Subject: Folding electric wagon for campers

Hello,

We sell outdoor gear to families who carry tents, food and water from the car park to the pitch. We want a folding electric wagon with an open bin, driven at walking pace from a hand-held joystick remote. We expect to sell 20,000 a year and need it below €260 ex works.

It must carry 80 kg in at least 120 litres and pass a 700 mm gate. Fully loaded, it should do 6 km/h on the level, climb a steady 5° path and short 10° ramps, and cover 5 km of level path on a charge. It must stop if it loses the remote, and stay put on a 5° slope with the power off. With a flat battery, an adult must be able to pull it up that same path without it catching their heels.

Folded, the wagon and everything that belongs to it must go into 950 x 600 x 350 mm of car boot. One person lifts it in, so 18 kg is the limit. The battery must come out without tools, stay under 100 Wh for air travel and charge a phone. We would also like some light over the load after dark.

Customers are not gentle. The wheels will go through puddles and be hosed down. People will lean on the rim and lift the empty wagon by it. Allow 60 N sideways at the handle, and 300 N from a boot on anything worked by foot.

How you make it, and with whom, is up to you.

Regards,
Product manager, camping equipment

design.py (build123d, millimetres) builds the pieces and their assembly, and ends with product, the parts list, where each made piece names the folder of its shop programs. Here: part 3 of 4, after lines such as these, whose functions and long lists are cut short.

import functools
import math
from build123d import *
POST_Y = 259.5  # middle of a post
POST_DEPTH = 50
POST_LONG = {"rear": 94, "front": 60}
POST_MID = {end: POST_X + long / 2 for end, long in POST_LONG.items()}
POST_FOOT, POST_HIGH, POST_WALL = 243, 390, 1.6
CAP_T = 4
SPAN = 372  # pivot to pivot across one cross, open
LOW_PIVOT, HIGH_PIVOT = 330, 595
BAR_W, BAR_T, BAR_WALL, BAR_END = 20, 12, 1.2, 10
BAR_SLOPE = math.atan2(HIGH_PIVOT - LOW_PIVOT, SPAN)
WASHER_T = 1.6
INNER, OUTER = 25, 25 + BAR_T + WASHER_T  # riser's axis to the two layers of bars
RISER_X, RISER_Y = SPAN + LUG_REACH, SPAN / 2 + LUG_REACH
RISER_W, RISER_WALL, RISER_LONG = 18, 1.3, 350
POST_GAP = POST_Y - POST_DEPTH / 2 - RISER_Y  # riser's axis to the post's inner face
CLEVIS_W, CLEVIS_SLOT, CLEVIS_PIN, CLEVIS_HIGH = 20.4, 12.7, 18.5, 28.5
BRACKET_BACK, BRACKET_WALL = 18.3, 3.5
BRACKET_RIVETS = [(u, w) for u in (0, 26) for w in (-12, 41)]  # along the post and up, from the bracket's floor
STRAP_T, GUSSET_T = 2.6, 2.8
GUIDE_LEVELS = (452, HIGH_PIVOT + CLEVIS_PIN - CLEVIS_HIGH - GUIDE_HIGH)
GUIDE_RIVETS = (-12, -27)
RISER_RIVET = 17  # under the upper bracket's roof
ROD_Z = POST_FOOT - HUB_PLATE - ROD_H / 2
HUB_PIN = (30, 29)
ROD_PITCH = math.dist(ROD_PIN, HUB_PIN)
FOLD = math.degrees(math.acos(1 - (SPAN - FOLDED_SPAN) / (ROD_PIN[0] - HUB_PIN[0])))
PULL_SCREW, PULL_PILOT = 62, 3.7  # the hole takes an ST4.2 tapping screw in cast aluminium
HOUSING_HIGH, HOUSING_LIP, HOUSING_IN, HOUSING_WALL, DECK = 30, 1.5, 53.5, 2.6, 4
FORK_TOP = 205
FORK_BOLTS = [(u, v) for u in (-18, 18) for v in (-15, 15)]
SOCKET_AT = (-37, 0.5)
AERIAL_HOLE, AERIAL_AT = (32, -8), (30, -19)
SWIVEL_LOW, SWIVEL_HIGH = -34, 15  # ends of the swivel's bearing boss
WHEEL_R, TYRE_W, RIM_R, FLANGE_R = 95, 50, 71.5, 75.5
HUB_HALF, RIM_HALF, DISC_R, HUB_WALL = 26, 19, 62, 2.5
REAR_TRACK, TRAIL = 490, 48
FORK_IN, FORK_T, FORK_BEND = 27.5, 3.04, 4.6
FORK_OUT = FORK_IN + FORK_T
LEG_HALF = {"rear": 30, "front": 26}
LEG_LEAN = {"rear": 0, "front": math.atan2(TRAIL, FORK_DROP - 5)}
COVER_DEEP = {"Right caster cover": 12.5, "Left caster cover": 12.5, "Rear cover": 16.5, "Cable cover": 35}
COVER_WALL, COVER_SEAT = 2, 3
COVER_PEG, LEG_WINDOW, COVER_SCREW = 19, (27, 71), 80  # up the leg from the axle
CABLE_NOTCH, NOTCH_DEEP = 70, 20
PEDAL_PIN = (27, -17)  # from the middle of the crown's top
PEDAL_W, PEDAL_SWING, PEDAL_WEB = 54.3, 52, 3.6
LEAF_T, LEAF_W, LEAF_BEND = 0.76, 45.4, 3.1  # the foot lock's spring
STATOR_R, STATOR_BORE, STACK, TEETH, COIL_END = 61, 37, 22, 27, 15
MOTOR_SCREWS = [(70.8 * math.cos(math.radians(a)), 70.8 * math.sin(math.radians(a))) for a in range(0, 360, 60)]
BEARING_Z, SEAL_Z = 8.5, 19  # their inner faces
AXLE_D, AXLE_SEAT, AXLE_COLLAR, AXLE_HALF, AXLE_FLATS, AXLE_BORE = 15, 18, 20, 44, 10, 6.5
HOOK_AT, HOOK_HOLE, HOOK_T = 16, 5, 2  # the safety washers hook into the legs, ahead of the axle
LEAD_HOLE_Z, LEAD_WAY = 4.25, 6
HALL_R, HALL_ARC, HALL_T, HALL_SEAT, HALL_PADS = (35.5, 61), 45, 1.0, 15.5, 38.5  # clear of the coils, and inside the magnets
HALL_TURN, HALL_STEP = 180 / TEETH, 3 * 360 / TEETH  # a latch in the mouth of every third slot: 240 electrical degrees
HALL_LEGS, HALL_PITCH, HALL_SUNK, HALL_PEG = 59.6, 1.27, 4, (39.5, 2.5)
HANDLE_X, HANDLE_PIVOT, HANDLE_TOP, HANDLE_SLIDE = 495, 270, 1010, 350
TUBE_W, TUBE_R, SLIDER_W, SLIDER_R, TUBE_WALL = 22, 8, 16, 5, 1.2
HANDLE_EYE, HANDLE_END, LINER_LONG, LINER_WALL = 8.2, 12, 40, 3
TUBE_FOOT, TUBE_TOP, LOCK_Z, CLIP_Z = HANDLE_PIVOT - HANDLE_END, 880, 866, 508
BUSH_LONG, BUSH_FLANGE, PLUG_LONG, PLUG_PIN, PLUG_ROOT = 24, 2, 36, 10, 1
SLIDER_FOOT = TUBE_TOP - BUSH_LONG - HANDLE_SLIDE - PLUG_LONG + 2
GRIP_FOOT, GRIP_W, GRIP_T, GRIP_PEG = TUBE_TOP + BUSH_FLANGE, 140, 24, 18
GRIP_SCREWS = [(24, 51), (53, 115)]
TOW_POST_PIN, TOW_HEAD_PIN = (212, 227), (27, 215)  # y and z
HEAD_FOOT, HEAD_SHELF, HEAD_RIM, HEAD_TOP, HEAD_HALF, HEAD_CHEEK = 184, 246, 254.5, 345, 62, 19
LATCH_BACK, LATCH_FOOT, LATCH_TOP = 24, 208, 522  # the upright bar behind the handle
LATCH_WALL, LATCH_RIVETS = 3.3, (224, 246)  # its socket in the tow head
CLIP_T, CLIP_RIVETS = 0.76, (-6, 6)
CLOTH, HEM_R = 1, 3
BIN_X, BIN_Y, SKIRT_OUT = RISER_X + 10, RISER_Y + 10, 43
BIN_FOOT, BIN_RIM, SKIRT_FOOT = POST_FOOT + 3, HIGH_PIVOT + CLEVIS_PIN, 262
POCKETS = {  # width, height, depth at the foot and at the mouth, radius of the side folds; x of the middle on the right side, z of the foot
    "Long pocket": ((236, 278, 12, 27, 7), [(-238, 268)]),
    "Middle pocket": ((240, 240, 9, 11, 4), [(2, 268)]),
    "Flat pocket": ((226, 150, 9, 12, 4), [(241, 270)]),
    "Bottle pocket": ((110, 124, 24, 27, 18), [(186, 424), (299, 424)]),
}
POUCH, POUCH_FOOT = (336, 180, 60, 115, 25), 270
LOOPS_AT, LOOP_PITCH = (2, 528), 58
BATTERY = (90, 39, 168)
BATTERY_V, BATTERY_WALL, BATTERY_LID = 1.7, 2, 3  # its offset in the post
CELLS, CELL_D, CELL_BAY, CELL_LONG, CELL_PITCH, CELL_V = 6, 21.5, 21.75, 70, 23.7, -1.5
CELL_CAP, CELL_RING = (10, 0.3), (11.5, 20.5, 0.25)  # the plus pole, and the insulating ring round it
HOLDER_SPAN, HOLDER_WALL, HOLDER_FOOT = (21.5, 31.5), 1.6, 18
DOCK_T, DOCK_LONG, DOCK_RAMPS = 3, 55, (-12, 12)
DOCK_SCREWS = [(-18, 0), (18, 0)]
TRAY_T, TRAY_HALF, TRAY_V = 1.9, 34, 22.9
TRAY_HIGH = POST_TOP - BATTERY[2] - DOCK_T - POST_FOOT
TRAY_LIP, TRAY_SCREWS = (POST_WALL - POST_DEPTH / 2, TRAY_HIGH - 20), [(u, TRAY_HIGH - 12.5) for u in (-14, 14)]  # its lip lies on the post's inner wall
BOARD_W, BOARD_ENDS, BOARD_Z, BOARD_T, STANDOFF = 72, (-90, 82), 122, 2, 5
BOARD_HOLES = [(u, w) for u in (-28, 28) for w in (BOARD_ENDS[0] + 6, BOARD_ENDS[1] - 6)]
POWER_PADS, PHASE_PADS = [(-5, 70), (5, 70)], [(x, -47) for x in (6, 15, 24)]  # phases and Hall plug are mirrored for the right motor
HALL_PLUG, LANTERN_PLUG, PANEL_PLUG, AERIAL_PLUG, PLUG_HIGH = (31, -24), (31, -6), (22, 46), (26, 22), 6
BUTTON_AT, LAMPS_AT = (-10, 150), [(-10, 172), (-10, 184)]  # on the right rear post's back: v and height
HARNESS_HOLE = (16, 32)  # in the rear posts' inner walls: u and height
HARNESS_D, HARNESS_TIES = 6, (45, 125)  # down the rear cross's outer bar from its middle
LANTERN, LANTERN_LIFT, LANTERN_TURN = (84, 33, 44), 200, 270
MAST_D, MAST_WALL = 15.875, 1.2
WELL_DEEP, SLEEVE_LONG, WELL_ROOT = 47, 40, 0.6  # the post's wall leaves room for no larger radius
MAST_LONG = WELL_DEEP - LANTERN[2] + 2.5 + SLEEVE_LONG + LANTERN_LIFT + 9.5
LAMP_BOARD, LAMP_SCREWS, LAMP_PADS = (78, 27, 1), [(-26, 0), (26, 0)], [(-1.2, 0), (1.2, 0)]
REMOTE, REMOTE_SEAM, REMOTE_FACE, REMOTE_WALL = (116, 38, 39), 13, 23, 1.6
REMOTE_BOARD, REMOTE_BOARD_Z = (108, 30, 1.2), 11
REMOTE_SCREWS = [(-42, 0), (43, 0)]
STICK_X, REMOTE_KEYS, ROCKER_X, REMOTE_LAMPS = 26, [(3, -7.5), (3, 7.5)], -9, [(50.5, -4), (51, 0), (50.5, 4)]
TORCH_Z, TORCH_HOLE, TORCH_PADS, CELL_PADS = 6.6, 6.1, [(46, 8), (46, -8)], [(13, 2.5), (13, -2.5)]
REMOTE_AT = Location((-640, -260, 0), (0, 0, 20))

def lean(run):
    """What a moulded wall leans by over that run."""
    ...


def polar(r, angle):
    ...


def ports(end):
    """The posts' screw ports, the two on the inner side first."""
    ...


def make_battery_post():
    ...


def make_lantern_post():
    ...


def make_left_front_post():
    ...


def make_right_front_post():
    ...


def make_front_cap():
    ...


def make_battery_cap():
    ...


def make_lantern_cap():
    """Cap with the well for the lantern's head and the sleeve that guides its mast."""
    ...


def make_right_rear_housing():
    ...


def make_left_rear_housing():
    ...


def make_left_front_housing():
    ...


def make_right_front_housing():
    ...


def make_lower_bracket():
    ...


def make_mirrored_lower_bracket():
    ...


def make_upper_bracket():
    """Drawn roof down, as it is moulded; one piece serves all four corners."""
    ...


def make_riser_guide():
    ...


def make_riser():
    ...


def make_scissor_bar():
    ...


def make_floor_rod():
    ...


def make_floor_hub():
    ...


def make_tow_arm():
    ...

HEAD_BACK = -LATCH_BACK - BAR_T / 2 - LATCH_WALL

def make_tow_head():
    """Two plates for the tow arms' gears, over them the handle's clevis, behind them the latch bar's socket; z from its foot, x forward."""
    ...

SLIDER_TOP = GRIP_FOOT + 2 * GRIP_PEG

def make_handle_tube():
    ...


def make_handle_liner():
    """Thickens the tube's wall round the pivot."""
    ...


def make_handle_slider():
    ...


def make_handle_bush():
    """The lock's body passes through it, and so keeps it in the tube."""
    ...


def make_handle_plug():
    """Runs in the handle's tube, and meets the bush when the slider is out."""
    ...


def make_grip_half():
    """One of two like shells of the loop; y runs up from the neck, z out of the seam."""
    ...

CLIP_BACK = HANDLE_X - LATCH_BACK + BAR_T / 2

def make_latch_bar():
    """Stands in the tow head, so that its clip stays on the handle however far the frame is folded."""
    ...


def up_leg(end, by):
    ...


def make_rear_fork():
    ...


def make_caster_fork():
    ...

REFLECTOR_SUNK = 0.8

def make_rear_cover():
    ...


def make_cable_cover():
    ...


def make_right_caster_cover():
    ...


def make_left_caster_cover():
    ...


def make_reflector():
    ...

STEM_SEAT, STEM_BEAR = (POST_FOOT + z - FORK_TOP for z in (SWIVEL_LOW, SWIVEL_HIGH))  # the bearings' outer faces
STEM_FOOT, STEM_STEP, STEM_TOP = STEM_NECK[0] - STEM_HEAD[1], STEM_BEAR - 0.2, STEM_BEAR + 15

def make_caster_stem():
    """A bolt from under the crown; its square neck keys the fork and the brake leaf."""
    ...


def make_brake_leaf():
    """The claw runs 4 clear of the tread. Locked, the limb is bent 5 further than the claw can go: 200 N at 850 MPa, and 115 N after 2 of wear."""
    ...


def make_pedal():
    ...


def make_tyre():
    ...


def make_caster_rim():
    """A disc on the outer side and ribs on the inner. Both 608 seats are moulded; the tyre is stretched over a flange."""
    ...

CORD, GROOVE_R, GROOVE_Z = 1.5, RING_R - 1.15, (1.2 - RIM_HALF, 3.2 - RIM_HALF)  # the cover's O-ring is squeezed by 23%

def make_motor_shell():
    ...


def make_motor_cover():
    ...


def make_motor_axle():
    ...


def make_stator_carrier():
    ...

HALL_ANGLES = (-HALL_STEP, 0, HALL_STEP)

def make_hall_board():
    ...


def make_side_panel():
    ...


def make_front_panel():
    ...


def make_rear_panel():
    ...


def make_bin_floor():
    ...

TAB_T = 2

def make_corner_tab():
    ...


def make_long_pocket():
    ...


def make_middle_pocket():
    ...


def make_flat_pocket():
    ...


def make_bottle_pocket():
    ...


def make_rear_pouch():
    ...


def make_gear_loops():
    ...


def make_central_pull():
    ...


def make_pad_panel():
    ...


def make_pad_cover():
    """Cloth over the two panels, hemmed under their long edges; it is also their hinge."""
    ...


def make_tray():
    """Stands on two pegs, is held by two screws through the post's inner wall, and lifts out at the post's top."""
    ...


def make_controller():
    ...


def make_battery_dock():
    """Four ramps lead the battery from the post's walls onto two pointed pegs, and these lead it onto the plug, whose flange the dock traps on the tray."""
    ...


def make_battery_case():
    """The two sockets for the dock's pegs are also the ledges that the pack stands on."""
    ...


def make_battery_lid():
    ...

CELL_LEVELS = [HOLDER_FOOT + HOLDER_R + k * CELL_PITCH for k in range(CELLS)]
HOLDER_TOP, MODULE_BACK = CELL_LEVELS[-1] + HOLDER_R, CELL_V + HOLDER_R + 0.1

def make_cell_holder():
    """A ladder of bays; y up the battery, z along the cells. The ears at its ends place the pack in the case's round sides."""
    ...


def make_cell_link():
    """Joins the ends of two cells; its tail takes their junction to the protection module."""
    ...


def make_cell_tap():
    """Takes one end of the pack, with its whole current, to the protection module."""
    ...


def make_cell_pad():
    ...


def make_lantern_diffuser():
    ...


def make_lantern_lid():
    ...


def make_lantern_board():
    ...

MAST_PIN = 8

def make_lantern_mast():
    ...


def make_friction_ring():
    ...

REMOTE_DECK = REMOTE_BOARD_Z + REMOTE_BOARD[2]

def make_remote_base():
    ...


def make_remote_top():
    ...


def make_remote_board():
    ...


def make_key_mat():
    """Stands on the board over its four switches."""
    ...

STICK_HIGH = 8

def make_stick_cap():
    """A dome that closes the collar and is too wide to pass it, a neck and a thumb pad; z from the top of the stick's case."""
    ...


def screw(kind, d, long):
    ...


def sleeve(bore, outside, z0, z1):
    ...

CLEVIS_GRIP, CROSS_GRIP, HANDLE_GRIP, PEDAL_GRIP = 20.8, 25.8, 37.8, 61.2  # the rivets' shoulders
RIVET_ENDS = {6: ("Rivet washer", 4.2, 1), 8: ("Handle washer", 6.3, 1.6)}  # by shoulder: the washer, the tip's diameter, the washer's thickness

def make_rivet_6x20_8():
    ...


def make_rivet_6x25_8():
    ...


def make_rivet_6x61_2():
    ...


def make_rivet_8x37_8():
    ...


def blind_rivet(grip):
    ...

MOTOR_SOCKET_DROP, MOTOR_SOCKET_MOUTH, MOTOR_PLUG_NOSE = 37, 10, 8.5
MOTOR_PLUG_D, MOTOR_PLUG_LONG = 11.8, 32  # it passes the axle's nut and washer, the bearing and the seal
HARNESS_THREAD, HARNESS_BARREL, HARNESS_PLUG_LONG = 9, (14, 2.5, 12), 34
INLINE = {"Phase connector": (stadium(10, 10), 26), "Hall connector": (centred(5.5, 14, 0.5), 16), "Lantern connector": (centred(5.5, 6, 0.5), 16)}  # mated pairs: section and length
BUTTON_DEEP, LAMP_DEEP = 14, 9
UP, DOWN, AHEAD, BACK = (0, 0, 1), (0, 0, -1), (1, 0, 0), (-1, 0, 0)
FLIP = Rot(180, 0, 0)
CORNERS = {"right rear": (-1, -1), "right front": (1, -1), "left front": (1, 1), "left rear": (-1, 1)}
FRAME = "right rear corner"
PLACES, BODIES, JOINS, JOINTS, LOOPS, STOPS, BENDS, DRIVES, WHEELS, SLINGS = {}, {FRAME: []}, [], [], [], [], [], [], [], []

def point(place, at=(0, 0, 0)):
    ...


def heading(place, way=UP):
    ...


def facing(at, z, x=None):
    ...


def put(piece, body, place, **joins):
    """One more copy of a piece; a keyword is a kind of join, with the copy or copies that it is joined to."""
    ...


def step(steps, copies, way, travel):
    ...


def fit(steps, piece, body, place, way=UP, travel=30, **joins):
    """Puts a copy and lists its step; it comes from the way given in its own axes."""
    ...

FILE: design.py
def fit_all(steps, piece, body, places, way=UP, travel=30, **joins):
    copies = [put(piece, body, place, **joins) for place in places]
    step(steps, copies, heading(places[0], way), travel)
    return copies


def form(steps, copy, how):
    """The step of what has no way in."""
    steps.append({"put": [copy], "in_place": how})


def fit_group(steps, name, group, way, travel):
    first = not any("put" in s for s in steps)
    steps += [{"group": name, "steps": group}, {"put": ["@" + name]} if first else {"put": ["@" + name], "from": list(way), "travel": travel}]


def fit_bearing(steps, size, place, shaft_body, housing_body, seat):
    inner = put(f"Bearing {size} inner ring", shaft_body, place)
    step(steps, [inner, put(f"Bearing {size} outer ring", housing_body, place, press=seat)], heading(place), 50)
    return inner


def joint(name, kind, on, moves, place, axis=UP, **more):
    JOINTS.append({"name": name, "type": kind, "on": on, "moves": moves, "at": point(place), "axis": heading(place, axis), **more})


def pivot(steps, grip, place, on, moves, name=None, d=6, reach=5, **more):
    """A shoulder rivet and its washer, the middle at the place: a joint if it is named, else the pin that closes a loop."""
    washer = fit(steps, RIVET_ENDS[d][0], on, place * FLIP * Pos(0, 0, grip / 2), travel=reach)
    fit(steps, f"Rivet {d}x{grip}", on, place * Pos(0, 0, grip / 2), travel=grip + 8, stake=washer)
    if name:
        joint(name, "hinge", on, moves, place, **more)
    else:
        LOOPS.append({"between": [on, moves], "at": point(place), "axis": heading(place)})


def end_of(corner):
    return corner.split()[1]


def post_foot(corner):
    sx, sy = CORNERS[corner]
    return Location((sx * POST_MID[end_of(corner)], sy * POST_Y, POST_FOOT), (0, 0, 180 * (sx < 0)))


def post_top(corner):
    return Location(point(post_foot(corner), (0, 0, POST_HIGH)), (0, 0, 180 * (CORNERS[corner][1] < 0)))


def riser_axis(corner, z, turn=None):
    sx, sy = CORNERS[corner]
    return Location((sx * RISER_X, sy * RISER_Y, z), (0, 0, math.degrees(math.atan2(sy, sx)) - 45 if turn is None else turn))


DOCK = post_foot("right rear") * Pos(0, BATTERY_V, TRAY_HIGH)
CONTROLLER = post_foot("right rear") * facing((0, TRAY_V - STANDOFF, BOARD_Z), (0, -1, 0), AHEAD)
LOOP_W, LOOP_LOW, LOOP_HIGH = 14, 50, 190  # of the leads' slack in the rear posts
LEAD_LEGS = {-1: SOCKET_AT[0], 1: 30}  # u where the right and the left motor's leads rise in the battery's post
PHASE_JOINS = {s: (u - 2 * s * LOOP_W, -12.5, 115) for s, u in LEAD_LEGS.items()}
LEFT_JOINS = {"Phase connector": (-23, -12, 50), "Hall connector": (-23, 9, 50), "Lantern connector": (38, -4, 100)}  # in the lantern's post
POSTS = {"right rear": "Battery post", "left rear": "Lantern post", "right front": "Right front post", "left front": "Left front post"}


def controller_group():
    steps, foot = [], post_foot("right rear")
    tray = fit(steps, "Tray", FRAME, foot)
    fit_all(steps, "Clinch nut M4", FRAME, [foot * facing((u, TRAY_LIP[0] + TRAY_T, z), (0, 1, 0)) for u, z in TRAY_SCREWS], travel=10, press=tray)
    fit_all(steps, "Clinch nut M3", FRAME, [DOCK * Pos(*at, -TRAY_T) * FLIP for at in DOCK_SCREWS], travel=10, press=tray)
    fit_all(steps, "Standoff", FRAME, [CONTROLLER * Pos(*at, -STANDOFF) for at in BOARD_HOLES], DOWN, 10, press=tray)
    steps.append({"put": [put("Controller", FRAME, CONTROLLER)], "path": [heading(CONTROLLER, (0, 0, 12)), heading(CONTROLLER, (BOARD_W + 10, 0, 0))]})
    fit_all(steps, "Screw M3x6", FRAME, [CONTROLLER * Pos(*at, BOARD_T) for at in BOARD_HOLES])
    fit(steps, "Dock plug", FRAME, DOCK)
    fit(steps, "Battery dock", FRAME, DOCK)
    fit_all(steps, "Dock screw", FRAME, [DOCK * Pos(*at, DOCK_T) for at in DOCK_SCREWS])
    fit_all(steps, "Phase connector", FRAME, [foot * Pos(*at) for at in PHASE_JOINS.values()], (0, -1, 0))
    return steps


def harness_socket(corner):
    hand = math.prod(CORNERS[corner])
    return post_foot(corner) * facing((HARNESS_HOLE[0], -hand * POST_DEPTH / 2, HARNESS_HOLE[1]), (0, -hand, 0), AHEAD)


def post_group(corner):
    (sx, sy), steps, body = CORNERS[corner], [], corner + " corner"
    hand, inward = sx * sy, (0, -1, 0)
    post = fit(steps, POSTS[corner], body, post_foot(corner))
    low = riser_axis(corner, LOW_PIVOT - CLEVIS_PIN, 180 * (sx < 0))
    held = fit(steps, "Lower bracket" if hand > 0 else "Mirrored lower bracket", body, low, (0, -hand, 0))
    face = lambda z: POST_GAP - STRAP_T + lean(z) - 0.03
    fit_all(steps, "Blind rivet", body, [low * facing((u, hand * face(z), z), (0, -hand, 0)) for u, z in BRACKET_RIVETS], travel=12, stake=[post, held])
    for level in GUIDE_LEVELS:
        place = riser_axis(corner, level, 180 * (sy < 0))
        held = fit(steps, "Riser guide", body, place, inward)
        fit_all(steps, "Blind rivet", body, [place * facing((0, face(z), z), inward) for z in GUIDE_RIVETS], travel=12, stake=[post, held])
    if sx < 0:
        fit(steps, "Harness socket", body, harness_socket(corner), travel=12)
        fit(steps, "Harness nut", body, harness_socket(corner) * Pos(0, 0, -POST_WALL) * FLIP, travel=10)
    return steps, post


def caster_group(crown, body):
    """Fork, stem and brake leaf, ready to go up through the bearings."""
    steps = []
    fit(steps, "Caster stem", body, crown)
    fit(steps, "Brake leaf", body, crown, (0, -1, 0), LEAF_W)
    fit(steps, "Caster fork", body, crown, travel=STEM_TOP + FORK_TOP)
    fit(steps, "Crown washer", body, crown, travel=STEM_TOP + 5)
    fit(steps, "Stem shim", body, crown * Pos(0, 0, STEM_SEAT - 1), travel=STEM_TOP + 5)
    return steps


def corner_group(corner):
    (sx, sy), steps, body, foot = CORNERS[corner], [], corner + " corner", post_foot(corner)
    hand, side = sx * sy, corner.split()[0]
    housing = fit(steps, corner.capitalize() + " housing", body, foot)
    if sx < 0:
        crown = Pos(-POST_MID["rear"], sy * REAR_TRACK / 2, FORK_TOP)
        fit_all(steps, "Insert", body, [crown * Pos(*at) * FLIP for at in FORK_BOLTS], press=housing)  # set with heat
        fit(steps, "Motor socket", body, motor_socket(corner), DOWN, 60)
        fit(steps, "Socket nut", body, foot * Pos(SOCKET_AT[0], hand * SOCKET_AT[1]) * Rot(0, 0, 30))
    else:
        crown, swivel = foot * Pos(0, 0, FORK_TOP - POST_FOOT), side + " caster"
        fit_bearing(steps, "6001", foot * Pos(0, 0, SWIVEL_LOW + 8) * FLIP, swivel, body, housing)
        fit(steps, "Swivel spacer", swivel, foot, travel=60)
        fit_bearing(steps, "6001", foot * Pos(0, 0, SWIVEL_HIGH - 8), swivel, body, housing)
    if body == FRAME:
        fit(steps, "Aerial", body, foot * Pos(*AERIAL_AT, -DECK) * FLIP, travel=50, glue=housing)
    if corner == "left rear":
        for piece, at in LEFT_JOINS.items():
            fit(steps, piece, body, foot * Pos(*at))
    group, post = post_group(corner)
    fit_group(steps, corner + " post", group, UP, 150)
    fit_all(steps, "Post screw", body, [foot * Pos(*at, -DECK) * FLIP for at in ports(end_of(corner))], travel=60)
    if body == FRAME:
        back = lambda v, z: foot * facing((POST_LONG["rear"] / 2, v, z), AHEAD)
        fit(steps, "Power button", body, back(*BUTTON_AT), press=post)
        fit_all(steps, "Panel lamp", body, [back(*at) for at in LAMPS_AT], press=post)
        fit_group(steps, "controller", controller_group(), UP, POST_HIGH + 10)
        fit_all(steps, "Tray screw", body, [foot * facing((u, -POST_DEPTH / 2, z), (0, -1, 0)) for u, z in TRAY_SCREWS])
    if sx < 0:
        fit(steps, "Rear fork", body, crown, DOWN)
        fit_all(steps, "Fork bolt", body, [crown * Pos(*at, -FORK_T) * FLIP for at in FORK_BOLTS])
    else:
        fit_group(steps, swivel, caster_group(crown, swivel), DOWN, STEM_TOP + 10)
        fit(steps, "Stem washer", swivel, crown * Pos(0, 0, STEM_BEAR), travel=POST_HIGH)
        fit(steps, "Stem nut", swivel, crown * Pos(0, 0, STEM_BEAR + 2), travel=POST_HIGH)  # by a socket on an extension, down the open post
        joint(side + " swivel", "hinge", body, swivel, crown)
    return steps


# Each face of the frame, seen from outside: its outward direction, the corners at its left and right, and its crosses.
FACES = {
    "right": ((0, -1, 0), "right rear", "right front", (-SPAN / 2, SPAN / 2)),
    "front": (AHEAD, "right front", "left front", (0,)),
    "left": ((0, 1, 0), "left front", "left rear", (-SPAN / 2, SPAN / 2)),
    "rear": (BACK, "left rear", "right rear", (0,)),
}
RISE, CROSS_Z = (HIGH_PIVOT - LOW_PIVOT) / 2, (LOW_PIVOT + HIGH_PIVOT) / 2


def face_place(face):
    out = Vector(FACES[face][0])
    return facing((out.X * RISER_X, out.Y * RISER_Y, CROSS_Z), out, Vector(UP).cross(out))


HARNESS_BAR = face_place("rear") * Pos(0, 0, OUTER) * Rot(0, 0, math.degrees(BAR_SLOPE))


def bar_body(face, cross, layer):
    return f"{face} {layer} bar {cross % len(FACES[face][3]) + 1}"


def scissor_group(face):
    """Bars that rise to the right lie in the outer layer."""
    steps, place, crosses, slope = [], face_place(face), FACES[face][3], math.degrees(BAR_SLOPE)
    pins = [((x, 0), k, k, f"{face} cross {k + 1}" if k == 0 else None) for k, x in enumerate(crosses)]
    if len(crosses) > 1:
        pins += [((0, RISE), 0, 1, f"{face} top link"), ((0, -RISE), 1, 0, f"{face} bottom link")]
    for k, x in enumerate(crosses):
        fit(steps, "Scissor bar", bar_body(face, k, "inner"), place * Pos(x, 0, INNER) * Rot(0, 0, -slope))
    for at, outer, inner, name in pins:
        fit(steps, "Pivot washer", bar_body(face, inner, "inner"), place * Pos(*at, INNER + BAR_T / 2))
    for k, x in enumerate(crosses):
        fit(steps, "Scissor bar", bar_body(face, k, "outer"), place * Pos(x, 0, OUTER) * Rot(0, 0, slope))
    for at, outer, inner, name in pins:
        bodies = bar_body(face, outer, "outer"), bar_body(face, inner, "inner")
        pivot(steps, CROSS_GRIP, place * Pos(*at, (INNER + OUTER) / 2), *bodies[::-1 if at[1] < 0 else 1], name)
    return steps


def pin_scissor(steps, face, level):
    """The rivets at a face's two lower or two upper brackets."""
    _, left, right, crosses = FACES[face]
    holder = " corner" if level < 0 else " riser"
    for corner, s, cross in ((left, -1, 0), (right, 1, -1)):
        layer = "outer" if s == level else "inner"
        place = face_place(face) * Pos(s * SPAN / 2 * len(crosses), level * RISE, OUTER if layer == "outer" else INNER)
        pivot(steps, CLEVIS_GRIP, place, corner + holder, bar_body(face, cross, layer), f"{face} scissor" if s == level == -1 else None, reach=70)


def riser_group(corner):
    steps, body = [], corner + " riser"
    roof = riser_axis(corner, HIGH_PIVOT + CLEVIS_PIN) * facing((0, 0, 0), DOWN, (0, 1, 0))
    held = [fit(steps, "Upper bracket", body, roof), fit(steps, "Riser", body, roof * Pos(0, 0, BRACKET_WALL))]
    level = BRACKET_WALL + RISER_RIVET
    fit(steps, "Riser rivet", body, roof * facing((lean(level) - BRACKET_BACK - 0.03, 0, level), BACK), stake=held)
    joint(body, "slide", corner + " corner", body, riser_axis(corner, HIGH_PIVOT))
    return steps


def rod_place(corner, along):
    """On a floor rod's axis, from the hub's pin; z lies along the pins, toward the wagon's side."""
    sx, sy = CORNERS[corner]
    way = Vector(2 * sx, sy).normalized()
    return facing(Vector(sx * HUB_PIN[0], sy * HUB_PIN[1], ROD_Z) + way * along, (-sx, 2 * sy, 0), way)


def floor_group():
    steps = []
    hub = fit(steps, "Floor hub", "hub", Pos(0, 0, POST_FOOT))
    for corner in CORNERS:
        body, first = corner + " rod", corner == "right rear"
        piece = put("Floor rod", body, rod_place(corner, ROD_PITCH / 2))
        step(steps, [piece], DOWN, 40)
        pivot(steps, CLEVIS_GRIP, rod_place(corner, 0), *("hub", body)[::-1 if first else 1], corner + " hub pin")
        if first:
            STOPS.append({"joint": "fold", "at": 0, "between": [piece, hub]})
    return steps


def tow_pin(s, pin):
    return facing((HANDLE_X, s * pin[0], pin[1]), AHEAD)

def tow_group():
    steps = []
    head = fit(steps, "Tow head", "tow head", Pos(HANDLE_X, 0, HEAD_FOOT))
    for side, s in (("right", -1), ("left", 1)):
        start, end = tow_pin(s, TOW_HEAD_PIN).position, tow_pin(s, TOW_POST_PIN).position
        arm = put("Tow arm", side + " tow arm", facing(start, AHEAD, end - start))
        steps.append({"put": [arm], "path": [[0, s * 20, 2], [0, s * 22, 74]]})
        pivot(steps, CROSS_GRIP, tow_pin(s, TOW_HEAD_PIN), *(side + " tow arm", "tow head")[::-s], side + " tow gear")
    STOPS.append({"joint": "fold", "at": round(FOLD, 1), "between": [arm, head]})
    bar = fit(steps, "Latch bar", "tow head", facing((HANDLE_X - LATCH_BACK, 0, LATCH_FOOT), AHEAD, UP), AHEAD, HEAD_TOP - LATCH_FOOT)
    fit_all(steps, "Blind rivet", "tow head", [facing((HANDLE_X + HEAD_BACK + lean(z - HEAD_FOOT) - 0.03, 0, z), BACK) for z in LATCH_RIVETS], stake=[head, bar])
    clip = fit(steps, "Handle clip", "tow head", Pos(CLIP_BACK, 0, CLIP_Z), AHEAD)
    fit_all(steps, "Clip rivet", "tow head", [facing((CLIP_BACK + CLIP_T, 0, CLIP_Z + dz), AHEAD) for dz in CLIP_RIVETS], stake=[bar, clip])
    return steps


def axle_place(corner):
    """The middle of a wheel; z points inboard and y up."""
    sx, sy = CORNERS[corner]
    at = (-POST_MID["rear"], sy * REAR_TRACK / 2, WHEEL_R) if sx < 0 else (POST_MID["front"] - TRAIL, sy * POST_Y, WHEEL_R)
    return facing(at, (0, -sy, 0), (sy, 0, 0))


def hub_group(piece, place, fixed, wheel):
    steps = []
    forging = fit(steps, piece, wheel, place)
    return steps, forging, fit_bearing(steps, "6002", place * Pos(0, 0, -BEARING_Z - 9), fixed, wheel, forging)


def motor_group(corner):
    place, fixed, wheel = axle_place(corner), corner + " corner", corner + " wheel"
    steps, forging, ring = hub_group("Motor shell", place, fixed, wheel)
    magnets = fit(steps, "Magnet ring", wheel, place, travel=40, glue=forging)
    stator = []
    axle = fit(stator, "Motor axle", fixed, place, press=ring)
    carrier = fit(stator, "Stator carrier", fixed, place, DOWN, 45, press=axle)
    stack, winding = put("Stator stack", fixed, place, glue=carrier), put("Stator winding", fixed, place)
    step(stator, [stack, winding], heading(place), 60)
    latches = fit_all(stator, "Hall latch", fixed, [place * Rot(0, 0, HALL_TURN + angle) * Pos(HALL_LEGS, 0, STACK / 2) for angle in HALL_ANGLES], glue=stack)
    fit(stator, "Hall board", fixed, place * Rot(0, 0, HALL_TURN) * Pos(0, 0, HALL_SEAT), travel=40, glue=stack, solder=latches)
    form(stator, put("Cable potting", fixed, place, glue=axle), "poured")
    fit_group(steps, corner + " stator", stator, heading(place), 70)
    cover, lid, ring = hub_group("Motor cover", place * FLIP, fixed, wheel)
    form(cover, put("Cover seal", wheel, place * FLIP * Pos(0, 0, sum(GROOVE_Z) / 2)), "opened")
    JOINS.append([axle, ring, "press"])
    fit_group(steps, corner + " motor cover", cover, heading(place), 40)
    fit_all(steps, "Screw M3x10", wheel, [place * Pos(*at, RIM_HALF + HUB_WALL) for at in MOTOR_SCREWS])
    for side, seat in ((place, forging), (place * FLIP, lid)):  # last, over a sleeve: until then the press reaches both inner rings through their seats
        fit(steps, "Shaft seal", wheel, side * Pos(0, 0, -HUB_HALF), DOWN, press=seat)
    WHEELS.append([wheel, fit(steps, "Tyre", wheel, place, DOWN, 70, glue=forging)])
    joint(wheel, "hinge", fixed, wheel, Pos(place.position), (0, 1, 0))
    DRIVES.append({"joint": wheel, "by": [stack, magnets], "rated": 8, "peak": 17, "speed": 1200, "brake": False})
    return steps


def caster_wheel_group(corner):
    steps, place, fork, wheel = [], axle_place(corner), corner.split()[0] + " caster", corner + " wheel"
    rim = fit(steps, "Caster rim", wheel, place)
    WHEELS.append([wheel, fit(steps, "Tyre", wheel, place, travel=60, glue=rim)])
    seat = Pos(0, 0, HUB_HALF - 7)
    fit_bearing(steps, "608", place * FLIP * seat, fork, wheel, rim)
    fit(steps, "Bearing spacer", fork, place, travel=60)
    fit_bearing(steps, "608", place * seat, fork, wheel, rim)
    fit(steps, "Axle shim", fork, place * Pos(0, 0, HUB_HALF))
    fit(steps, "Axle shim", fork, place * FLIP * Pos(0, 0, HUB_HALF))
    joint(wheel, "hinge", fork, wheel, Pos(place.position), (0, 1, 0))
    return steps


def fit_covers(steps, corner, body):
    (sx, sy), end = CORNERS[corner], end_of(corner)
    for s in (-1, 1):
        piece = ("Rear cover" if s == sy else "Cable cover") if sx < 0 else "Right caster cover" if s < 0 else "Left caster cover"
        place = facing(axle_place(corner).position + Vector(0, s * FORK_OUT), (0, s, 0), (-s, 0, 0))
        cover, (x, y) = fit(steps, piece, body, place, travel=20), up_leg(end, COVER_SCREW)
        fit(steps, "Screw M3x6", body, place * Pos(-s * x, y, COVER_SEAT), travel=40)
        seat = COVER_DEEP[piece] - REFLECTOR_SUNK
        fit(steps, "Reflector", body, place * Pos(0, 0, seat) * Rot(0, 0, s * math.degrees(LEG_LEAN[end])), glue=cover)


def motor_socket(corner):
    sx, sy = CORNERS[corner]
    return facing(point(post_foot(corner), (SOCKET_AT[0], sx * sy * SOCKET_AT[1], -DECK)), UP, (0, -sy, 0))


def motor_plug(corner):
    return motor_socket(corner) * facing((0, 0, -MOTOR_SOCKET_DROP), AHEAD)


def fit_wheel(steps, corner):
    place, side = axle_place(corner), corner.split()[0]
    if end_of(corner) == "rear":
        body = corner + " corner"
        fit_group(steps, corner + " motor", motor_group(corner), DOWN, 130)
        for turn in (Rot(), FLIP):
            leg = place * turn * Pos(0, 0, FORK_OUT) * Rot(0, 0, 180 * (side == "right"))
            fit(steps, "Safety washer", body, leg)
            fit(steps, "Axle nut", body, leg * Pos(0, 0, HOOK_T))  # 25 Nm, by a crowfoot spanner: 140 MPa round the cable's bore
        fit(steps, "Motor plug", body, motor_plug(corner), travel=70, press=f"Motor socket-{1 + (side == 'left')}")
    else:
        body, lock = side + " caster", side + " pedal"
        pin = facing((POST_MID["front"] + PEDAL_PIN[0], place.position.Y, FORK_TOP + PEDAL_PIN[1]), (0, -1, 0), AHEAD)
        pedal = fit(steps, "Pedal", lock, pin * Pos(0, 0, FORK_IN - PEDAL_W / 2), (0.8, -0.6, 0), 80)
        washer = fit(steps, "Wave washer", body, pin * Pos(0, 0, -FORK_IN), AHEAD, 40)
        pivot(steps, PEDAL_GRIP, pin, body, lock, lock, range=[0, PEDAL_SWING], holds_by=[washer, pedal])
        fit_group(steps, corner + " wheel", caster_wheel_group(corner), DOWN, 130)
        fit(steps, "Axle bolt", body, place * FLIP * Pos(0, 0, FORK_OUT), travel=80)
        fit(steps, "Wheel nut", body, place * Pos(0, 0, FORK_OUT))
        count = len(PLACES["Pedal"])
        STOPS.extend({"joint": lock, "at": at, "between": [pedal, f"Caster fork-{count}"]} for at in (0, PEDAL_SWING))
        BENDS.append([f"Brake leaf-{count}", pedal])
    fit_covers(steps, corner, body)


LANTERN_FOOT = post_top("left rear") * Pos(0, 0, CAP_T - LANTERN[2])
LANTERN_BOARD = LANTERN_FOOT * Pos(0, 0, LANTERN[2] - 9) * FLIP


def lantern_group():
    steps, lid, head, top, fixed = [], [], [], post_top("left rear"), "left rear corner"
    cap = fit(steps, "Lantern cap", fixed, top)
    ring = fit(steps, "Friction ring", fixed, top * Pos(0, 0, CAP_T - WELL_DEEP), travel=60, glue=cap)
    mast = fit(head, "Lantern mast", "lantern", LANTERN_FOOT * Pos(0, 0, -MAST_LONG))
    cup = fit(head, "Lantern diffuser", "lantern", LANTERN_FOOT, glue=mast)
    fit(lid, "Lantern lid", "lantern", LANTERN_FOOT * Pos(0, 0, LANTERN[2] - 3), weld=cup)  # by ultrasound; the energy director is left off
    fit(lid, "Lantern board", "lantern", LANTERN_BOARD)
    fit_all(lid, "Lantern screw", "lantern", [LANTERN_BOARD * Pos(*at, LAMP_BOARD[2]) for at in LAMP_SCREWS])
    fit_group(head, "lantern lid", lid, UP, 30)
    fit_group(steps, "lantern head", head, UP, MAST_LONG + WELL_DEEP + 10)
    fit(steps, "Mast pin", "lantern", LANTERN_FOOT * facing((MAST_D / 2, 0, MAST_PIN - MAST_LONG), BACK), press=mast)
    joint("lantern", "turn-slide", fixed, "lantern", LANTERN_FOOT, range={"slide": [0, LANTERN_LIFT], "turn": [-LANTERN_TURN / 2, LANTERN_TURN / 2]}, after={"lantern.slide": LANTERN_LIFT}, holds_by=[ring, mast])
    return steps


HANDLE_SWING, LOCK_TRAVEL = 107, 4


def handle_group():
    steps, slider, at = [], [], lambda z: Pos(HANDLE_X, 0, z)
    tube = fit(steps, "Handle tube", "handle", at(TUBE_FOOT))
    fit(steps, "Handle bush", "handle", at(TUBE_TOP), press=tube)
    stem = fit(slider, "Handle slider", "grip", at(SLIDER_FOOT))
    fit(slider, "Handle plug", "grip", at(SLIDER_FOOT), DOWN, 40)
    fit(slider, "Plug pin", "grip", at(SLIDER_FOOT + PLUG_PIN) * facing((-9, 0, 0), AHEAD), press=stem)
    fit_group(steps, "handle slider", slider, DOWN, SLIDER_TOP - TUBE_FOOT + 10)
    fit(steps, "Handle liner", "handle", at(TUBE_FOOT), DOWN, LINER_LONG + 10)
    halves = [at(GRIP_FOOT) * facing((0, 0, 0), (s, 0, 0), (0, s, 0)) for s in (1, -1)]
    for half in halves:
        fit(steps, "Grip half", "grip", half)
    for half in halves:
        fit_all(steps, "Grip screw", "grip", [half * Pos(x, y, 3) for x, y in GRIP_SCREWS])
    lock = at(LOCK_Z) * facing((TUBE_W / 2, 0, 0), AHEAD)
    pin = put("Lock pin", "lock pin", lock)
    step(steps, [put("Lock body", "handle", lock, press=tube), pin], AHEAD, 20)
    joint("handle lock", "slide", "handle", "lock pin", lock, range=[0, LOCK_TRAVEL])
    joint("handle slide", "slide", "handle", "grip", at(TUBE_TOP), range=[0, HANDLE_SLIDE], after={"handle lock": LOCK_TRAVEL}, holds_by=[pin, stem])
    return steps


def bin_group():
    """All the cloth is sewn into one bin, which hangs by four tabs from the risers."""
    steps, panels, skirt = [], {}, SKIRT_OUT + CLOTH
    body = lambda face: FACES[face][1] + " riser"
    floor = fit(steps, "Bin floor", "hub", Pos(0, 0, POST_FOOT))
    for face, turn in (("front", 0), ("rear", 180)):
        panels[face] = fit(steps, face.capitalize() + " panel", body(face), Rot(0, 0, turn) * Pos(BIN_X, 0, BIN_FOOT), AHEAD, 90)  # also sewn to the floor's hem, which is another body
    fit(steps, "Rear pouch", body("rear"), facing((-BIN_X - skirt, 0, POUCH_FOOT), BACK, (0, -1, 0)), sew=panels["rear"])
    for face, s in (("right", -1), ("left", 1)):
        panels[face] = fit(steps, "Side panel", body(face), Rot(0, 0, 90 - 90 * s) * Pos(0, BIN_Y, BIN_FOOT), (0, 1, 0), sew=[floor, panels["front"], panels["rear"]])
        on_skirt = lambda x, z: facing((x, s * (BIN_Y + skirt), z), (0, s, 0), (-s, 0, 0))
        for piece, at in [*[(piece, at) for piece, (_, places) in POCKETS.items() for at in places], ("Gear loops", LOOPS_AT)]:
            fit(steps, piece, body(face), on_skirt(*at), sew=panels[face])
    for corner in CORNERS:
        fit(steps, "Corner tab", corner + " riser", riser_axis(corner, BIN_RIM), sew=[panels[face] for face in corner.split()])
    fit(steps, "Central pull", "hub", Pos(0, 0, POST_FOOT + CLOTH), sew=floor)
    SLINGS.extend([[floor, body("right"), body("left")], *[[panel, body(face), FACES[face][2] + " riser"] for face, panel in panels.items()]])
    return steps


def fit_cloth_screws(steps, body, places):
    fit_all(steps, "Cloth washer", body, places)
    fit_all(steps, "Cloth screw", body, [place * Pos(0, 0, 0.8) for place in places])


def pad_group():
    steps, place = [], Pos(0, 0, POST_FOOT + 2 * CLOTH)
    cover = fit(steps, "Pad cover", "pad", place)
    for turn in (0, 180):
        fit(steps, "Pad panel", "pad", place * Rot(0, 0, turn), AHEAD, BIN_X, sew=cover)
    joint("pad", "slide", "hub", "pad", place, range=[0, 400], loose=True)
    return steps


BATTERY_AT = DOCK * Pos(0, 0, DOCK_T)


def battery_group():
    """Six cells lie head to tail in series. Their strips are laser-welded from the open sides, and all seven are soldered to the protection module."""
    steps, pack, body = [], [], "battery"
    side = lambda s, z: BATTERY_AT * facing((s * CELL_LONG / 2, CELL_V, z), (s, 0, 0), (0, 0, -s))
    holder = lambda x: BATTERY_AT * facing((x, 0, 0), AHEAD, (0, 1, 0))
    poles = [side((-1) ** k, z) for k, z in enumerate(CELL_LEVELS)]
    case = fit(steps, "Battery case", body, BATTERY_AT)
    holders = [fit(pack, "Cell holder", body, holder(-HOLDER_SPAN[1]))]
    cells = fit_all(pack, "Cell", body, [pole * Pos(0, 0, -CELL_LONG) for pole in poles], travel=40, glue=holders)
    holders.append(fit(pack, "Cell holder", body, holder(HOLDER_SPAN[0]), glue=cells))
    for pole, cell in zip(poles, cells):
        fit(pack, "Cell ring", body, pole * Pos(0, 0, -CELL_CAP[1]), travel=10, glue=cell)
    module = fit(pack, "Battery module", body, BATTERY_AT, (0, 1, 0), 50)
    fit(pack, "Battery socket", body, BATTERY_AT, DOWN, solder=module)
    for k in range(CELLS - 1):
        fit(pack, "Cell link", body, side((-1) ** k, CELL_LEVELS[k] + CELL_PITCH / 2), weld=cells[k:k + 2], solder=module)
    for k in (0, -1):
        fit(pack, "Cell tap", body, side(-1, CELL_LEVELS[k]), weld=cells[k], solder=module)
    for s, held in zip((-1, 1), holders):
        fit(pack, "Cell pad", body, BATTERY_AT * Pos(s * sum(HOLDER_SPAN) / 2, 0, HOLDER_TOP), glue=held)
    fit_group(steps, "cell pack", pack, UP, BATTERY[2])
    fit(steps, "Battery lid", body, BATTERY_AT * Pos(0, 0, BATTERY[2] - BATTERY_LID), weld=case)  # by ultrasound; the energy director is left off
    joint("battery", "slide", FRAME, body, BATTERY_AT, range=[0, BATTERY[2] + 10], comes_out=True)
    return steps


REMOTE_CELL = REMOTE_AT * Pos(-10, 0, REMOTE_WALL)
TORCH = REMOTE_AT * facing((REMOTE[0] / 2 - 0.5, 0, TORCH_Z), AHEAD)


def remote_group():
    steps, deck = [], REMOTE_AT * Pos(0, 0, REMOTE_DECK)
    base = fit(steps, "Remote base", FRAME, REMOTE_AT)
    fit(steps, "Remote cell", FRAME, REMOTE_CELL, glue=base)
    fit(steps, "Torch lamp", FRAME, TORCH, glue=base)
    board = fit(steps, "Remote board", FRAME, REMOTE_AT * Pos(0, 0, REMOTE_BOARD_Z))
    stick = fit(steps, "Thumb stick", FRAME, deck * Pos(STICK_X, 0), solder=board)
    fit(steps, "Stick cap", FRAME, deck * Pos(STICK_X, 0, STICK_HIGH), press=stick)
    fit(steps, "Key mat", FRAME, deck)
    fit(steps, "Remote top", FRAME, REMOTE_AT, travel=40)
    fit_all(steps, "Remote screw", FRAME, [REMOTE_AT * Pos(*at, REMOTE_BOARD_Z - 2) * FLIP for at in REMOTE_SCREWS])
    return steps


def wagon():
    steps = []
    for face, (_, corner, _, _) in FACES.items():
        fit_group(steps, corner + " corner", corner_group(corner), heading(face_place(face), (0, 0, 1)), 80)
        fit_group(steps, face + " scissor", scissor_group(face), UP, 350)
    harness_bar = f"Scissor bar-{len(PLACES['Scissor bar'])}"
    for face in FACES:
        pin_scissor(steps, face, -1)
    for corner in CORNERS:
        fit_group(steps, corner + " riser", riser_group(corner), UP, RISER_LONG + 40)
    for face in FACES:
        pin_scissor(steps, face, 1)
    fit_group(steps, "floor", floor_group(), DOWN, 60)
    folding = {"range": [0, round(FOLD, 1)], "after": {"right swivel": 180, "left swivel": 180}}
    pivot(steps, CLEVIS_GRIP, rod_place("right rear", ROD_PITCH), FRAME, "right rear rod", "fold", **folding)
    for corner in list(CORNERS)[1:]:
        pivot(steps, CLEVIS_GRIP, rod_place(corner, ROD_PITCH), corner + " rod", corner + " corner", corner + " post pin")
    fit_group(steps, "tow bar", tow_group(), DOWN, LATCH_TOP - HEAD_FOOT)
    pivot(steps, CROSS_GRIP, tow_pin(-1, TOW_POST_PIN), "right front corner", "right tow arm", "right tow pin")
    pivot(steps, CROSS_GRIP, tow_pin(1, TOW_POST_PIN), "left front corner", "left tow arm")
    for corner in CORNERS:
        fit_wheel(steps, corner)
        body, top = corner + " corner", post_top(corner)
        if corner == "left rear":
            fit_group(steps, "lantern", lantern_group(), UP, MAST_LONG + WELL_DEEP + 10)
        else:
            fit(steps, "Battery cap" if body == FRAME else "Front cap", body, top)
        fit_all(steps, "Cap screw", body, [top * Pos(*at, CAP_T) for at in ports(end_of(corner))[:2]])
    fit_group(steps, "handle", handle_group(), UP, 280)
    # Upright, the clip holds the handle; the hand does over the rest of its swing
    pivot(steps, HANDLE_GRIP, facing((HANDLE_X, 0, HANDLE_PIVOT), (0, 1, 0)), "tow head", "handle", "handle", 8, range=[0, HANDLE_SWING], holds_by="hand")
    BENDS.append(["Handle clip-1", "Handle tube-1"])
    for corner in ("right rear", "left rear"):
        fit(steps, "Harness plug", corner + " corner", harness_socket(corner), travel=20)
    for far in HARNESS_TIES:
        form(steps, put("Cable tie", bar_body("rear", 0, "outer"), HARNESS_BAR * facing((-far, 0, 0), AHEAD, (0, 1, 0)), tie=harness_bar), "tied")
    fit_group(steps, "bin", bin_group(), UP, 420)
    for corner in CORNERS:
        fit_cloth_screws(steps, corner + " riser", [riser_axis(corner, BIN_RIM + TAB_T)])
    fit_cloth_screws(steps, "hub", [Pos(s * PULL_SCREW, 0, POST_FOOT + 2 * CLOTH) for s in (-1, 1)])
    fit_group(steps, "pad", pad_group(), UP, 400)
    fit_group(steps, "battery", battery_group(), UP, BATTERY[2] + 10)
    fit_group(steps, "remote", remote_group(), (0, -1, 0), 60)
    return steps


# ---------------------------------------------------------------- wiring


def cable(d, colour, *through):
    """Each point is a body, a place, and a position and direction in that place."""
    return {"d": d, "finish": colour + " rubber", "through": [[body, point(place, at), heading(place, Vector(way).normalized())] for body, place, at, way in through]}


POLES, PHASES = ("red", "black"), ("yellow", "green", "blue")


def motor_cables(corner):
    """From the plug, behind the inner cover and through the hollow axle to the winding and the Hall board."""
    body, hub, s = corner + " corner", axle_place(corner), CORNERS[corner][1]
    at = lambda *a: (body, hub, *a)
    run = [(body, motor_plug(corner), (0, 0, MOTOR_PLUG_LONG), UP), at((-s * SOCKET_AT[0], 88, 37), (0, -1, 0.2)), at((s * LEG_HALF["rear"], CABLE_NOTCH, 42), (-s * 0.6, -0.8, 0.2))]
    run += [at((s * 13, 20, AXLE_HALF + 14), (-s * 0.3, -1, 0)), at((0, 0, AXLE_HALF), DOWN), at((0, 0, 14), DOWN)]
    cables = [cable(LEAD_WAY, "black", *run)]
    for colour, (y, dz), end in zip((*PHASES, "grey"), ((-1.15, -1.15), (1.15, -1.15), (-1.15, 1.15), (1.15, 1.15)), (-720 / TEETH, 720 / TEETH, -360 / TEETH, None)):
        over = HALL_SEAT + HALL_T + 0.8
        last = [at((*polar(r, HALL_TURN), over), AHEAD) for r in (HALL_R[0], HALL_PADS)] if end is None else [at((*polar(STATOR_BORE + 6, end), COIL_END - 2), (*polar(1, end), 0))]
        cables.append(cable(1.5 if end is None else 2.2, colour, at((dz, y, 14), DOWN), at((dz, y, LEAD_HOLE_Z + dz + 5), DOWN), at((dz + 5, y, LEAD_HOLE_Z + dz), AHEAD), at((20, y, LEAD_HOLE_Z + dz), AHEAD), *last))
    return cables


def slack(body, place, u, way, v):
    """Up the post, down and up again."""
    half = way * LOOP_W / 2
    bends = [(0, LOOP_LOW, UP), (0, LOOP_HIGH, UP), (1, LOOP_HIGH + LOOP_W / 2, (way, 0, 0)), (2, LOOP_HIGH, DOWN), (2, LOOP_LOW, DOWN), (3, LOOP_LOW - LOOP_W / 2, (way, 0, 0)), (4, LOOP_LOW, UP)]
    return [(body, place, (u + k * half, v, z), heads) for k, z, heads in bends]


SPREAD = [(1.2, 1.2), (-1.2, 1.2), (-1.2, -1.2), (1.2, -1.2)]  # of four leads in a socket
PHASE_LANES = (-2.5, 0, 2.5)


def controller_cables():
    """Every lead that is fixed to the post reaches 40 above its mouth. It is plugged there, and folds into a loop as the tray goes down."""
    foot, socket = post_foot("right rear"), harness_socket("right rear")
    pad = lambda at, high=0, way=DOWN: (FRAME, CONTROLLER, (*at, BOARD_T + high), way)
    post = lambda at, way: (FRAME, foot, at, way)
    loop = lambda s, v: slack(FRAME, foot, LEAD_LEGS[s], -s, v)
    start = lambda s, a, b: post((SOCKET_AT[0] + a, SOCKET_AT[1] + b, 6), UP) if s < 0 else (FRAME, socket, (a, b, -HARNESS_THREAD), DOWN)
    sling = lambda u, v: [post((u, v, 135), DOWN), post((u, v, 22), DOWN), post((u + 4, v, 18), AHEAD), post((u + 8, v, 22), UP), post((u + 8, v, 125), UP)]
    cables = [cable(3.5, colour, (FRAME, DOCK, (math.copysign(3.6, at[0]), 0, -6), DOWN), pad(at)) for colour, at in zip(POLES, POWER_PADS)]
    for s, (u, v, z) in PHASE_JOINS.items():
        top = z + INLINE["Phase connector"][1]
        for colour, (x, y), lane, pin in zip(PHASES, PHASE_PADS, PHASE_LANES, SPREAD):
            cables.append(cable(2.2, colour, start(s, *pin), *loop(s, v + lane), post((u, v + lane, z), UP)))
            cables.append(cable(2.2, colour, post((u, v + lane, top), UP), post((s * x, 1, top), DOWN), post((s * x, 1, BOARD_Z + y + 12), DOWN), pad((s * x, y))))
        cables.append(cable(2.2, "grey", start(s, *SPREAD[3]), *loop(s, v + 6.5), post((u, v + 6.5, 110), UP), post((s * HALL_PLUG[0], -3, 110), DOWN), pad((s * HALL_PLUG[0], HALL_PLUG[1]), PLUG_HIGH)))
    for colour, n in zip(POLES, (-1, 1)):
        cables.append(cable(1.2, colour, start(1, 0.7 * n, 3), *loop(1, 0.7 * n - 3.4), pad((LANTERN_PLUG[0], LANTERN_PLUG[1] + n), PLUG_HIGH)))
    for k, ((v, z), deep) in enumerate([(BUTTON_AT, BUTTON_DEEP), *[(at, LAMP_DEEP) for at in LAMPS_AT]]):
        for n, colour in enumerate(POLES):
            end = post((POST_LONG["rear"] / 2 - deep, v, z + 2 * n - 1), AHEAD)
            cables.append(cable(1, colour, pad((PANEL_PLUG[0], PANEL_PLUG[1] + 4 * k + 2 * n - 5), PLUG_HIGH, UP), *sling(18, -7 - 1.2 * (2 * k + n)), end))
    aerial = [post((*AERIAL_AT, -DECK - 0.3), DOWN), post((*AERIAL_HOLE, -DECK), UP), post((*AERIAL_HOLE, 2), UP)]
    return [*cables, cable(1.1, "grey", *aerial, *loop(1, -1.4), pad(AERIAL_PLUG, 3))]


def harness():
    """From plug to plug, tied to the rear cross's outer bar. It sags on both sides, for the bar rises as the wagon folds."""
    face, outer, lift = face_place("rear"), bar_body("rear", 0, "outer"), (BAR_T + HARNESS_D) / 2
    plug = lambda corner, way: (corner + " corner", harness_socket(corner), (0, 0, HARNESS_PLUG_LONG), way)
    sag = (FRAME, face, (150, POST_FOOT + HARNESS_HOLE[1] + 20 - CROSS_Z, OUTER + lift + 1), (-1, 0.8, 0))
    loop = ("left rear corner", face, (-130, POST_FOOT + HARNESS_HOLE[1] + 5 - CROSS_Z, OUTER + lift + 1), (-1, -1, 0))
    return cable(HARNESS_D, "black", plug("right rear", UP), sag, *[(outer, HARNESS_BAR, (-far, 0, lift), BACK) for far in HARNESS_TIES], loop, plug("left rear", DOWN))


def left_post_cables():
    """The harness socket's leads are plugged to the motor socket's before the post is screwed on, and to the lantern's at the post's mouth."""
    body, foot, socket, cables = "left rear corner", post_foot("left rear"), harness_socket("left rear"), []
    post = lambda at, way: (body, foot, at, way)
    start = lambda a, b: (body, socket, (a, b, -HARNESS_THREAD), DOWN)
    for colour, piece, lane, (a, b) in zip((*PHASES, "grey"), ["Phase connector"] * 3 + ["Hall connector"], (*PHASE_LANES, 0), SPREAD):
        (u, v, z), long = LEFT_JOINS[piece], INLINE[piece][1]
        cables.append(cable(2.2, colour, start(a, b), post((0, (v + lane) / 2, 30), BACK), post((u, v + lane, z), UP)))
        arch = [post((u, v + lane, z + 50), UP), post((u - LOOP_W / 2, v + lane, z + 50 + LOOP_W / 2), BACK), post((u - LOOP_W, v + lane, z + 50), DOWN)]
        cables.append(cable(2.2, colour, post((u, v + lane, z + long), UP), *arch, post((SOCKET_AT[0] + a, b - SOCKET_AT[1], 6), DOWN)))
    (u, v, z), long = LEFT_JOINS["Lantern connector"], INLINE["Lantern connector"][1]
    lamp = [post((u, v, z + long), UP), post((u, v, 195), UP), post((u - 10, v + 6, 207), (-1, 0.6, 0)), post((u - 20, v + 12, 195), DOWN)]
    lamp += [("lantern", LANTERN_FOOT, (-18, -8, -MAST_LONG - 6), DOWN), ("lantern", LANTERN_FOOT, (-9, -2, -MAST_LONG - 16), (1, 0.6, 0))]
    lamp += [("lantern", LANTERN_FOOT, (0, 4, z), UP) for z in (-MAST_LONG - 6, -MAST_LONG + 30, -60)] + [("lantern", LANTERN_FOOT, (0, 0, -16), UP), ("lantern", LANTERN_FOOT, (0, 0, 10), UP)]
    for colour, n, (x, _) in zip(POLES, (-1, 1), LAMP_PADS):
        cables.append(cable(1.2, colour, start(0.7 * n, 3), *slack(body, foot, u - 2 * LOOP_W, 1, v - 10 + n), post((u, v + n, z), UP)))
        cables.append(cable(1, colour, lamp[-1], ("lantern", LANTERN_BOARD, (x, 0, LAMP_BOARD[2]), DOWN)))
    return [*cables, cable(2.8, "white", *lamp)]


def remote_cables():
    at = lambda *a: (FRAME, REMOTE_AT, *a)
    cables = [cable(0.8, colour, (FRAME, REMOTE_CELL, (15.75, y / 2, 3), AHEAD), at((x, y, REMOTE_BOARD_Z), UP)) for colour, (x, y) in zip(POLES, CELL_PADS)]
    return cables + [cable(0.8, colour, at((REMOTE[0] / 2 - 7.5, y / 4, TORCH_Z), (-1, y / 10, 0)), at((x, y, REMOTE_BOARD_Z), UP)) for colour, (x, y) in zip(POLES, TORCH_PADS)]


def copies(name, piece):
    return [place * piece for place in PLACES[name]]


def tree(joints, body=FRAME):
    """The joints from the frame outward."""
    return [j for first in joints if first["on"] == body for j in [first, *tree(joints, first["moves"])]]


SILVER, DARK, PALE, BLACK, COATED, OXFORD = "silver anodised aluminium", "black anodised aluminium", "#c4c7cb plastic", "#232428 plastic", "#232428 paint", "#19191c fabric"
STATOR = "brushless hub motor stator 122 x 22, 27 teeth, wound for 24 V 250 W"
PLUNGER = "self-clinching index plunger, knurled shank 8, pin 4, travel 4"
HARNESS_POLES = "3 x 20 A + 8 signal pins, keyed, IP67"
BLIND = "steel blind rivet 4 x 8, dome, zinc steel, grip 2.5 to 4.5"


def made(name, material, finish, **more):
    return {name: {"folder": name.lower().replace(" ", "_").replace(".", "_"), "material": material, "finish": finish, **more}}


def tapped(d, pitch, long):
    return [{"male": False, "d": d, "pitch": pitch, "from": [0, 0, 0], "to": [0, 0, long]}]


def threaded(d, z0, z1, male=True):
    """A connector's fine thread."""
    return {"male": male, "d": d, "pitch": 1, "from": [0, 0, z0], "to": [0, 0, z1]}


def unit(name, material, finish, grams, **more):
    return {"bought": name, "material": material, "finish": finish, "grams": grams, **more}


if __name__ == "__main__":
    order = wagon()
    assembly = Compound(children=[
        *copies("Battery post", make_battery_post()),  # Battery post
        *copies("Lantern post", make_lantern_post()),  # Lantern post
        *copies("Right front post", make_right_front_post()),  # Right front post
        *copies("Left front post", make_left_front_post()),  # Left front post
        *copies("Front cap", make_front_cap()),  # Front cap
        *copies("Battery cap", make_battery_cap()),  # Battery cap
        *copies("Lantern cap", make_lantern_cap()),  # Lantern cap
        *copies("Right rear housing", make_right_rear_housing()),  # Right rear housing
        *copies("Left rear housing", make_left_rear_housing()),  # Left rear housing
        *copies("Right front housing", make_right_front_housing()),  # Right front housing
        *copies("Left front housing", make_left_front_housing()),  # Left front housing
        *copies("Lower bracket", make_lower_bracket()),  # Lower bracket
        *copies("Mirrored lower bracket", make_mirrored_lower_bracket()),  # Mirrored lower bracket
        *copies("Upper bracket", make_upper_bracket()),  # Upper bracket
        *copies("Riser guide", make_riser_guide()),  # Riser guide
        *copies("Riser", make_riser()),  # Riser
        *copies("Scissor bar", make_scissor_bar()),  # Scissor bar
        *copies("Latch bar", make_latch_bar()),  # Latch bar
        *copies("Floor rod", make_floor_rod()),  # Floor rod
        *copies("Floor hub", make_floor_hub()),  # Floor hub
        *copies("Tow arm", make_tow_arm()),  # Tow arm
        *copies("Tow head", make_tow_head()),  # Tow head
        *copies("Handle tube", make_handle_tube()),  # Handle tube
        *copies("Handle liner", make_handle_liner()),  # Handle liner
        *copies("Handle slider", make_handle_slider()),  # Handle slider
        *copies("Handle bush", make_handle_bush()),  # Handle bush
        *copies("Handle plug", make_handle_plug()),  # Handle plug
        *copies("Grip half", make_grip_half()),  # Grip half
        *copies("Rear fork", make_rear_fork()),  # Rear fork
        *copies("Caster fork", make_caster_fork()),  # Caster fork
        *copies("Brake leaf", make_brake_leaf()),  # Brake leaf
        *copies("Rear cover", make_rear_cover()),  # Rear cover
        *copies("Cable cover", make_cable_cover()),  # Cable cover
        *copies("Right caster cover", make_right_caster_cover()),  # Right caster cover
        *copies("Left caster cover", make_left_caster_cover()),  # Left caster cover
        *copies("Reflector", make_reflector()),  # Reflector
        *copies("Caster stem", make_caster_stem()),  # Caster stem
        *copies("Pedal", make_pedal()),  # Pedal
        *copies("Caster rim", make_caster_rim()),  # Caster rim
        *copies("Tyre", make_tyre()),  # Tyre
        *copies("Motor shell", make_motor_shell()),  # Motor shell
        *copies("Motor cover", make_motor_cover()),  # Motor cover
        *copies("Motor axle", make_motor_axle()),  # Motor axle
        *copies("Stator carrier", make_stator_carrier()),  # Stator carrier
        *copies("Hall board", make_hall_board()),  # Hall board
        *copies("Side panel", make_side_panel()),  # Side panel
        *copies("Front panel", make_front_panel()),  # Front panel
        *copies("Rear panel", make_rear_panel()),  # Rear panel
        *copies("Bin floor", make_bin_floor()),  # Bin floor
        *copies("Corner tab", make_corner_tab()),  # Corner tab
        *copies("Long pocket", make_long_pocket()),  # Long pocket
        *copies("Middle pocket", make_middle_pocket()),  # Middle pocket
        *copies("Flat pocket", make_flat_pocket()),  # Flat pocket
        *copies("Bottle pocket", make_bottle_pocket()),  # Bottle pocket
        *copies("Rear pouch", make_rear_pouch()),  # Rear pouch
        *copies("Gear loops", make_gear_loops()),  # Gear loops
        *copies("Central pull", make_central_pull()),  # Central pull
        *copies("Pad cover", make_pad_cover()),  # Pad cover
        *copies("Pad panel", make_pad_panel()),  # Pad panel

        *copies("Tray", make_tray()),  # Tray
        *copies("Controller", make_controller()),  # Controller
        *copies("Battery dock", make_battery_dock()),  # Battery dock
        *copies("Battery case", make_battery_case()),  # Battery case
        *copies("Battery lid", make_battery_lid()),  # Battery lid
        *copies("Cell holder", make_cell_holder()),  # Cell holder
        *copies("Cell link", make_cell_link()),  # Cell link
        *copies("Cell tap", make_cell_tap()),  # Cell tap
        *copies("Cell pad", make_cell_pad()),  # Cell pad
        *copies("Lantern mast", make_lantern_mast()),  # Lantern mast
        *copies("Lantern diffuser", make_lantern_diffuser()),  # Lantern diffuser
        *copies("Lantern lid", make_lantern_lid()),  # Lantern lid
        *copies("Lantern board", make_lantern_board()),  # Lantern board
        *copies("Friction ring", make_friction_ring()),  # Friction ring
        *copies("Remote base", make_remote_base()),  # Remote base
        *copies("Remote top", make_remote_top()),  # Remote top
        *copies("Remote board", make_remote_board()),  # Remote board
        *copies("Key mat", make_key_mat()),  # Key mat
        *copies("Stick cap", make_stick_cap()),  # Stick cap
        *copies("Rivet 6x20.8", make_rivet_6x20_8()),  # Rivet 6x20.8
        *copies("Rivet 6x25.8", make_rivet_6x25_8()),  # Rivet 6x25.8
        *copies("Rivet 6x61.2", make_rivet_6x61_2()),  # Rivet 6x61.2
        *copies("Rivet 8x37.8", make_rivet_8x37_8()),  # Rivet 8x37.8
        *copies("Rivet washer", sleeve(4.3, 12, 0, RIVET_ENDS[6][2])),  # Rivet washer
        *copies("Handle washer", sleeve(6.4, 12, 0, RIVET_ENDS[8][2])),  # Handle washer
        *copies("Blind rivet", blind_rivet(4.1)),  # Blind rivet
        *copies("Clip rivet", blind_rivet(BAR_WALL + CLIP_T)),  # Clip rivet
        *copies("Riser rivet", blind_rivet(10.5)),  # Riser rivet
        *copies("Pivot washer", sleeve(6.4, 12, 0, WASHER_T)),  # Pivot washer
        *copies("Wave washer", sleeve(6.4, 12, 0, 0.5)),  # Wave washer
        *copies("Cloth washer", sleeve(4.3, 9, 0, 0.8)),  # Cloth washer
        *copies("Stem washer", sleeve(10.5, 20, 0, 2)),  # Stem washer
        *copies("Crown washer", sleeve(13, 37, 0, 3)),  # Crown washer
        *copies("Stem shim", sleeve(12.05, 18, 0, 1)),  # Stem shim
        *copies("Swivel spacer", sleeve(12.2, 15, SWIVEL_LOW + 8, SWIVEL_HIGH - 8)),  # Swivel spacer
        *copies("Post screw", screw("ISO4762", 4, 20)),  # Post screw
        *copies("Tray screw", screw("ISO7380", 4, 6)),  # Tray screw
        *copies("Cap screw", screw("ISO10642", 4, 16)),  # Cap screw
        *copies("Dock screw", screw("ISO10642", 3, 8)),  # Dock screw
        *copies("Screw M3x6", screw("ISO7380", 3, 6)),  # Screw M3x6
        *copies("Screw M3x10", screw("ISO7380", 3, 10)),  # Screw M3x10
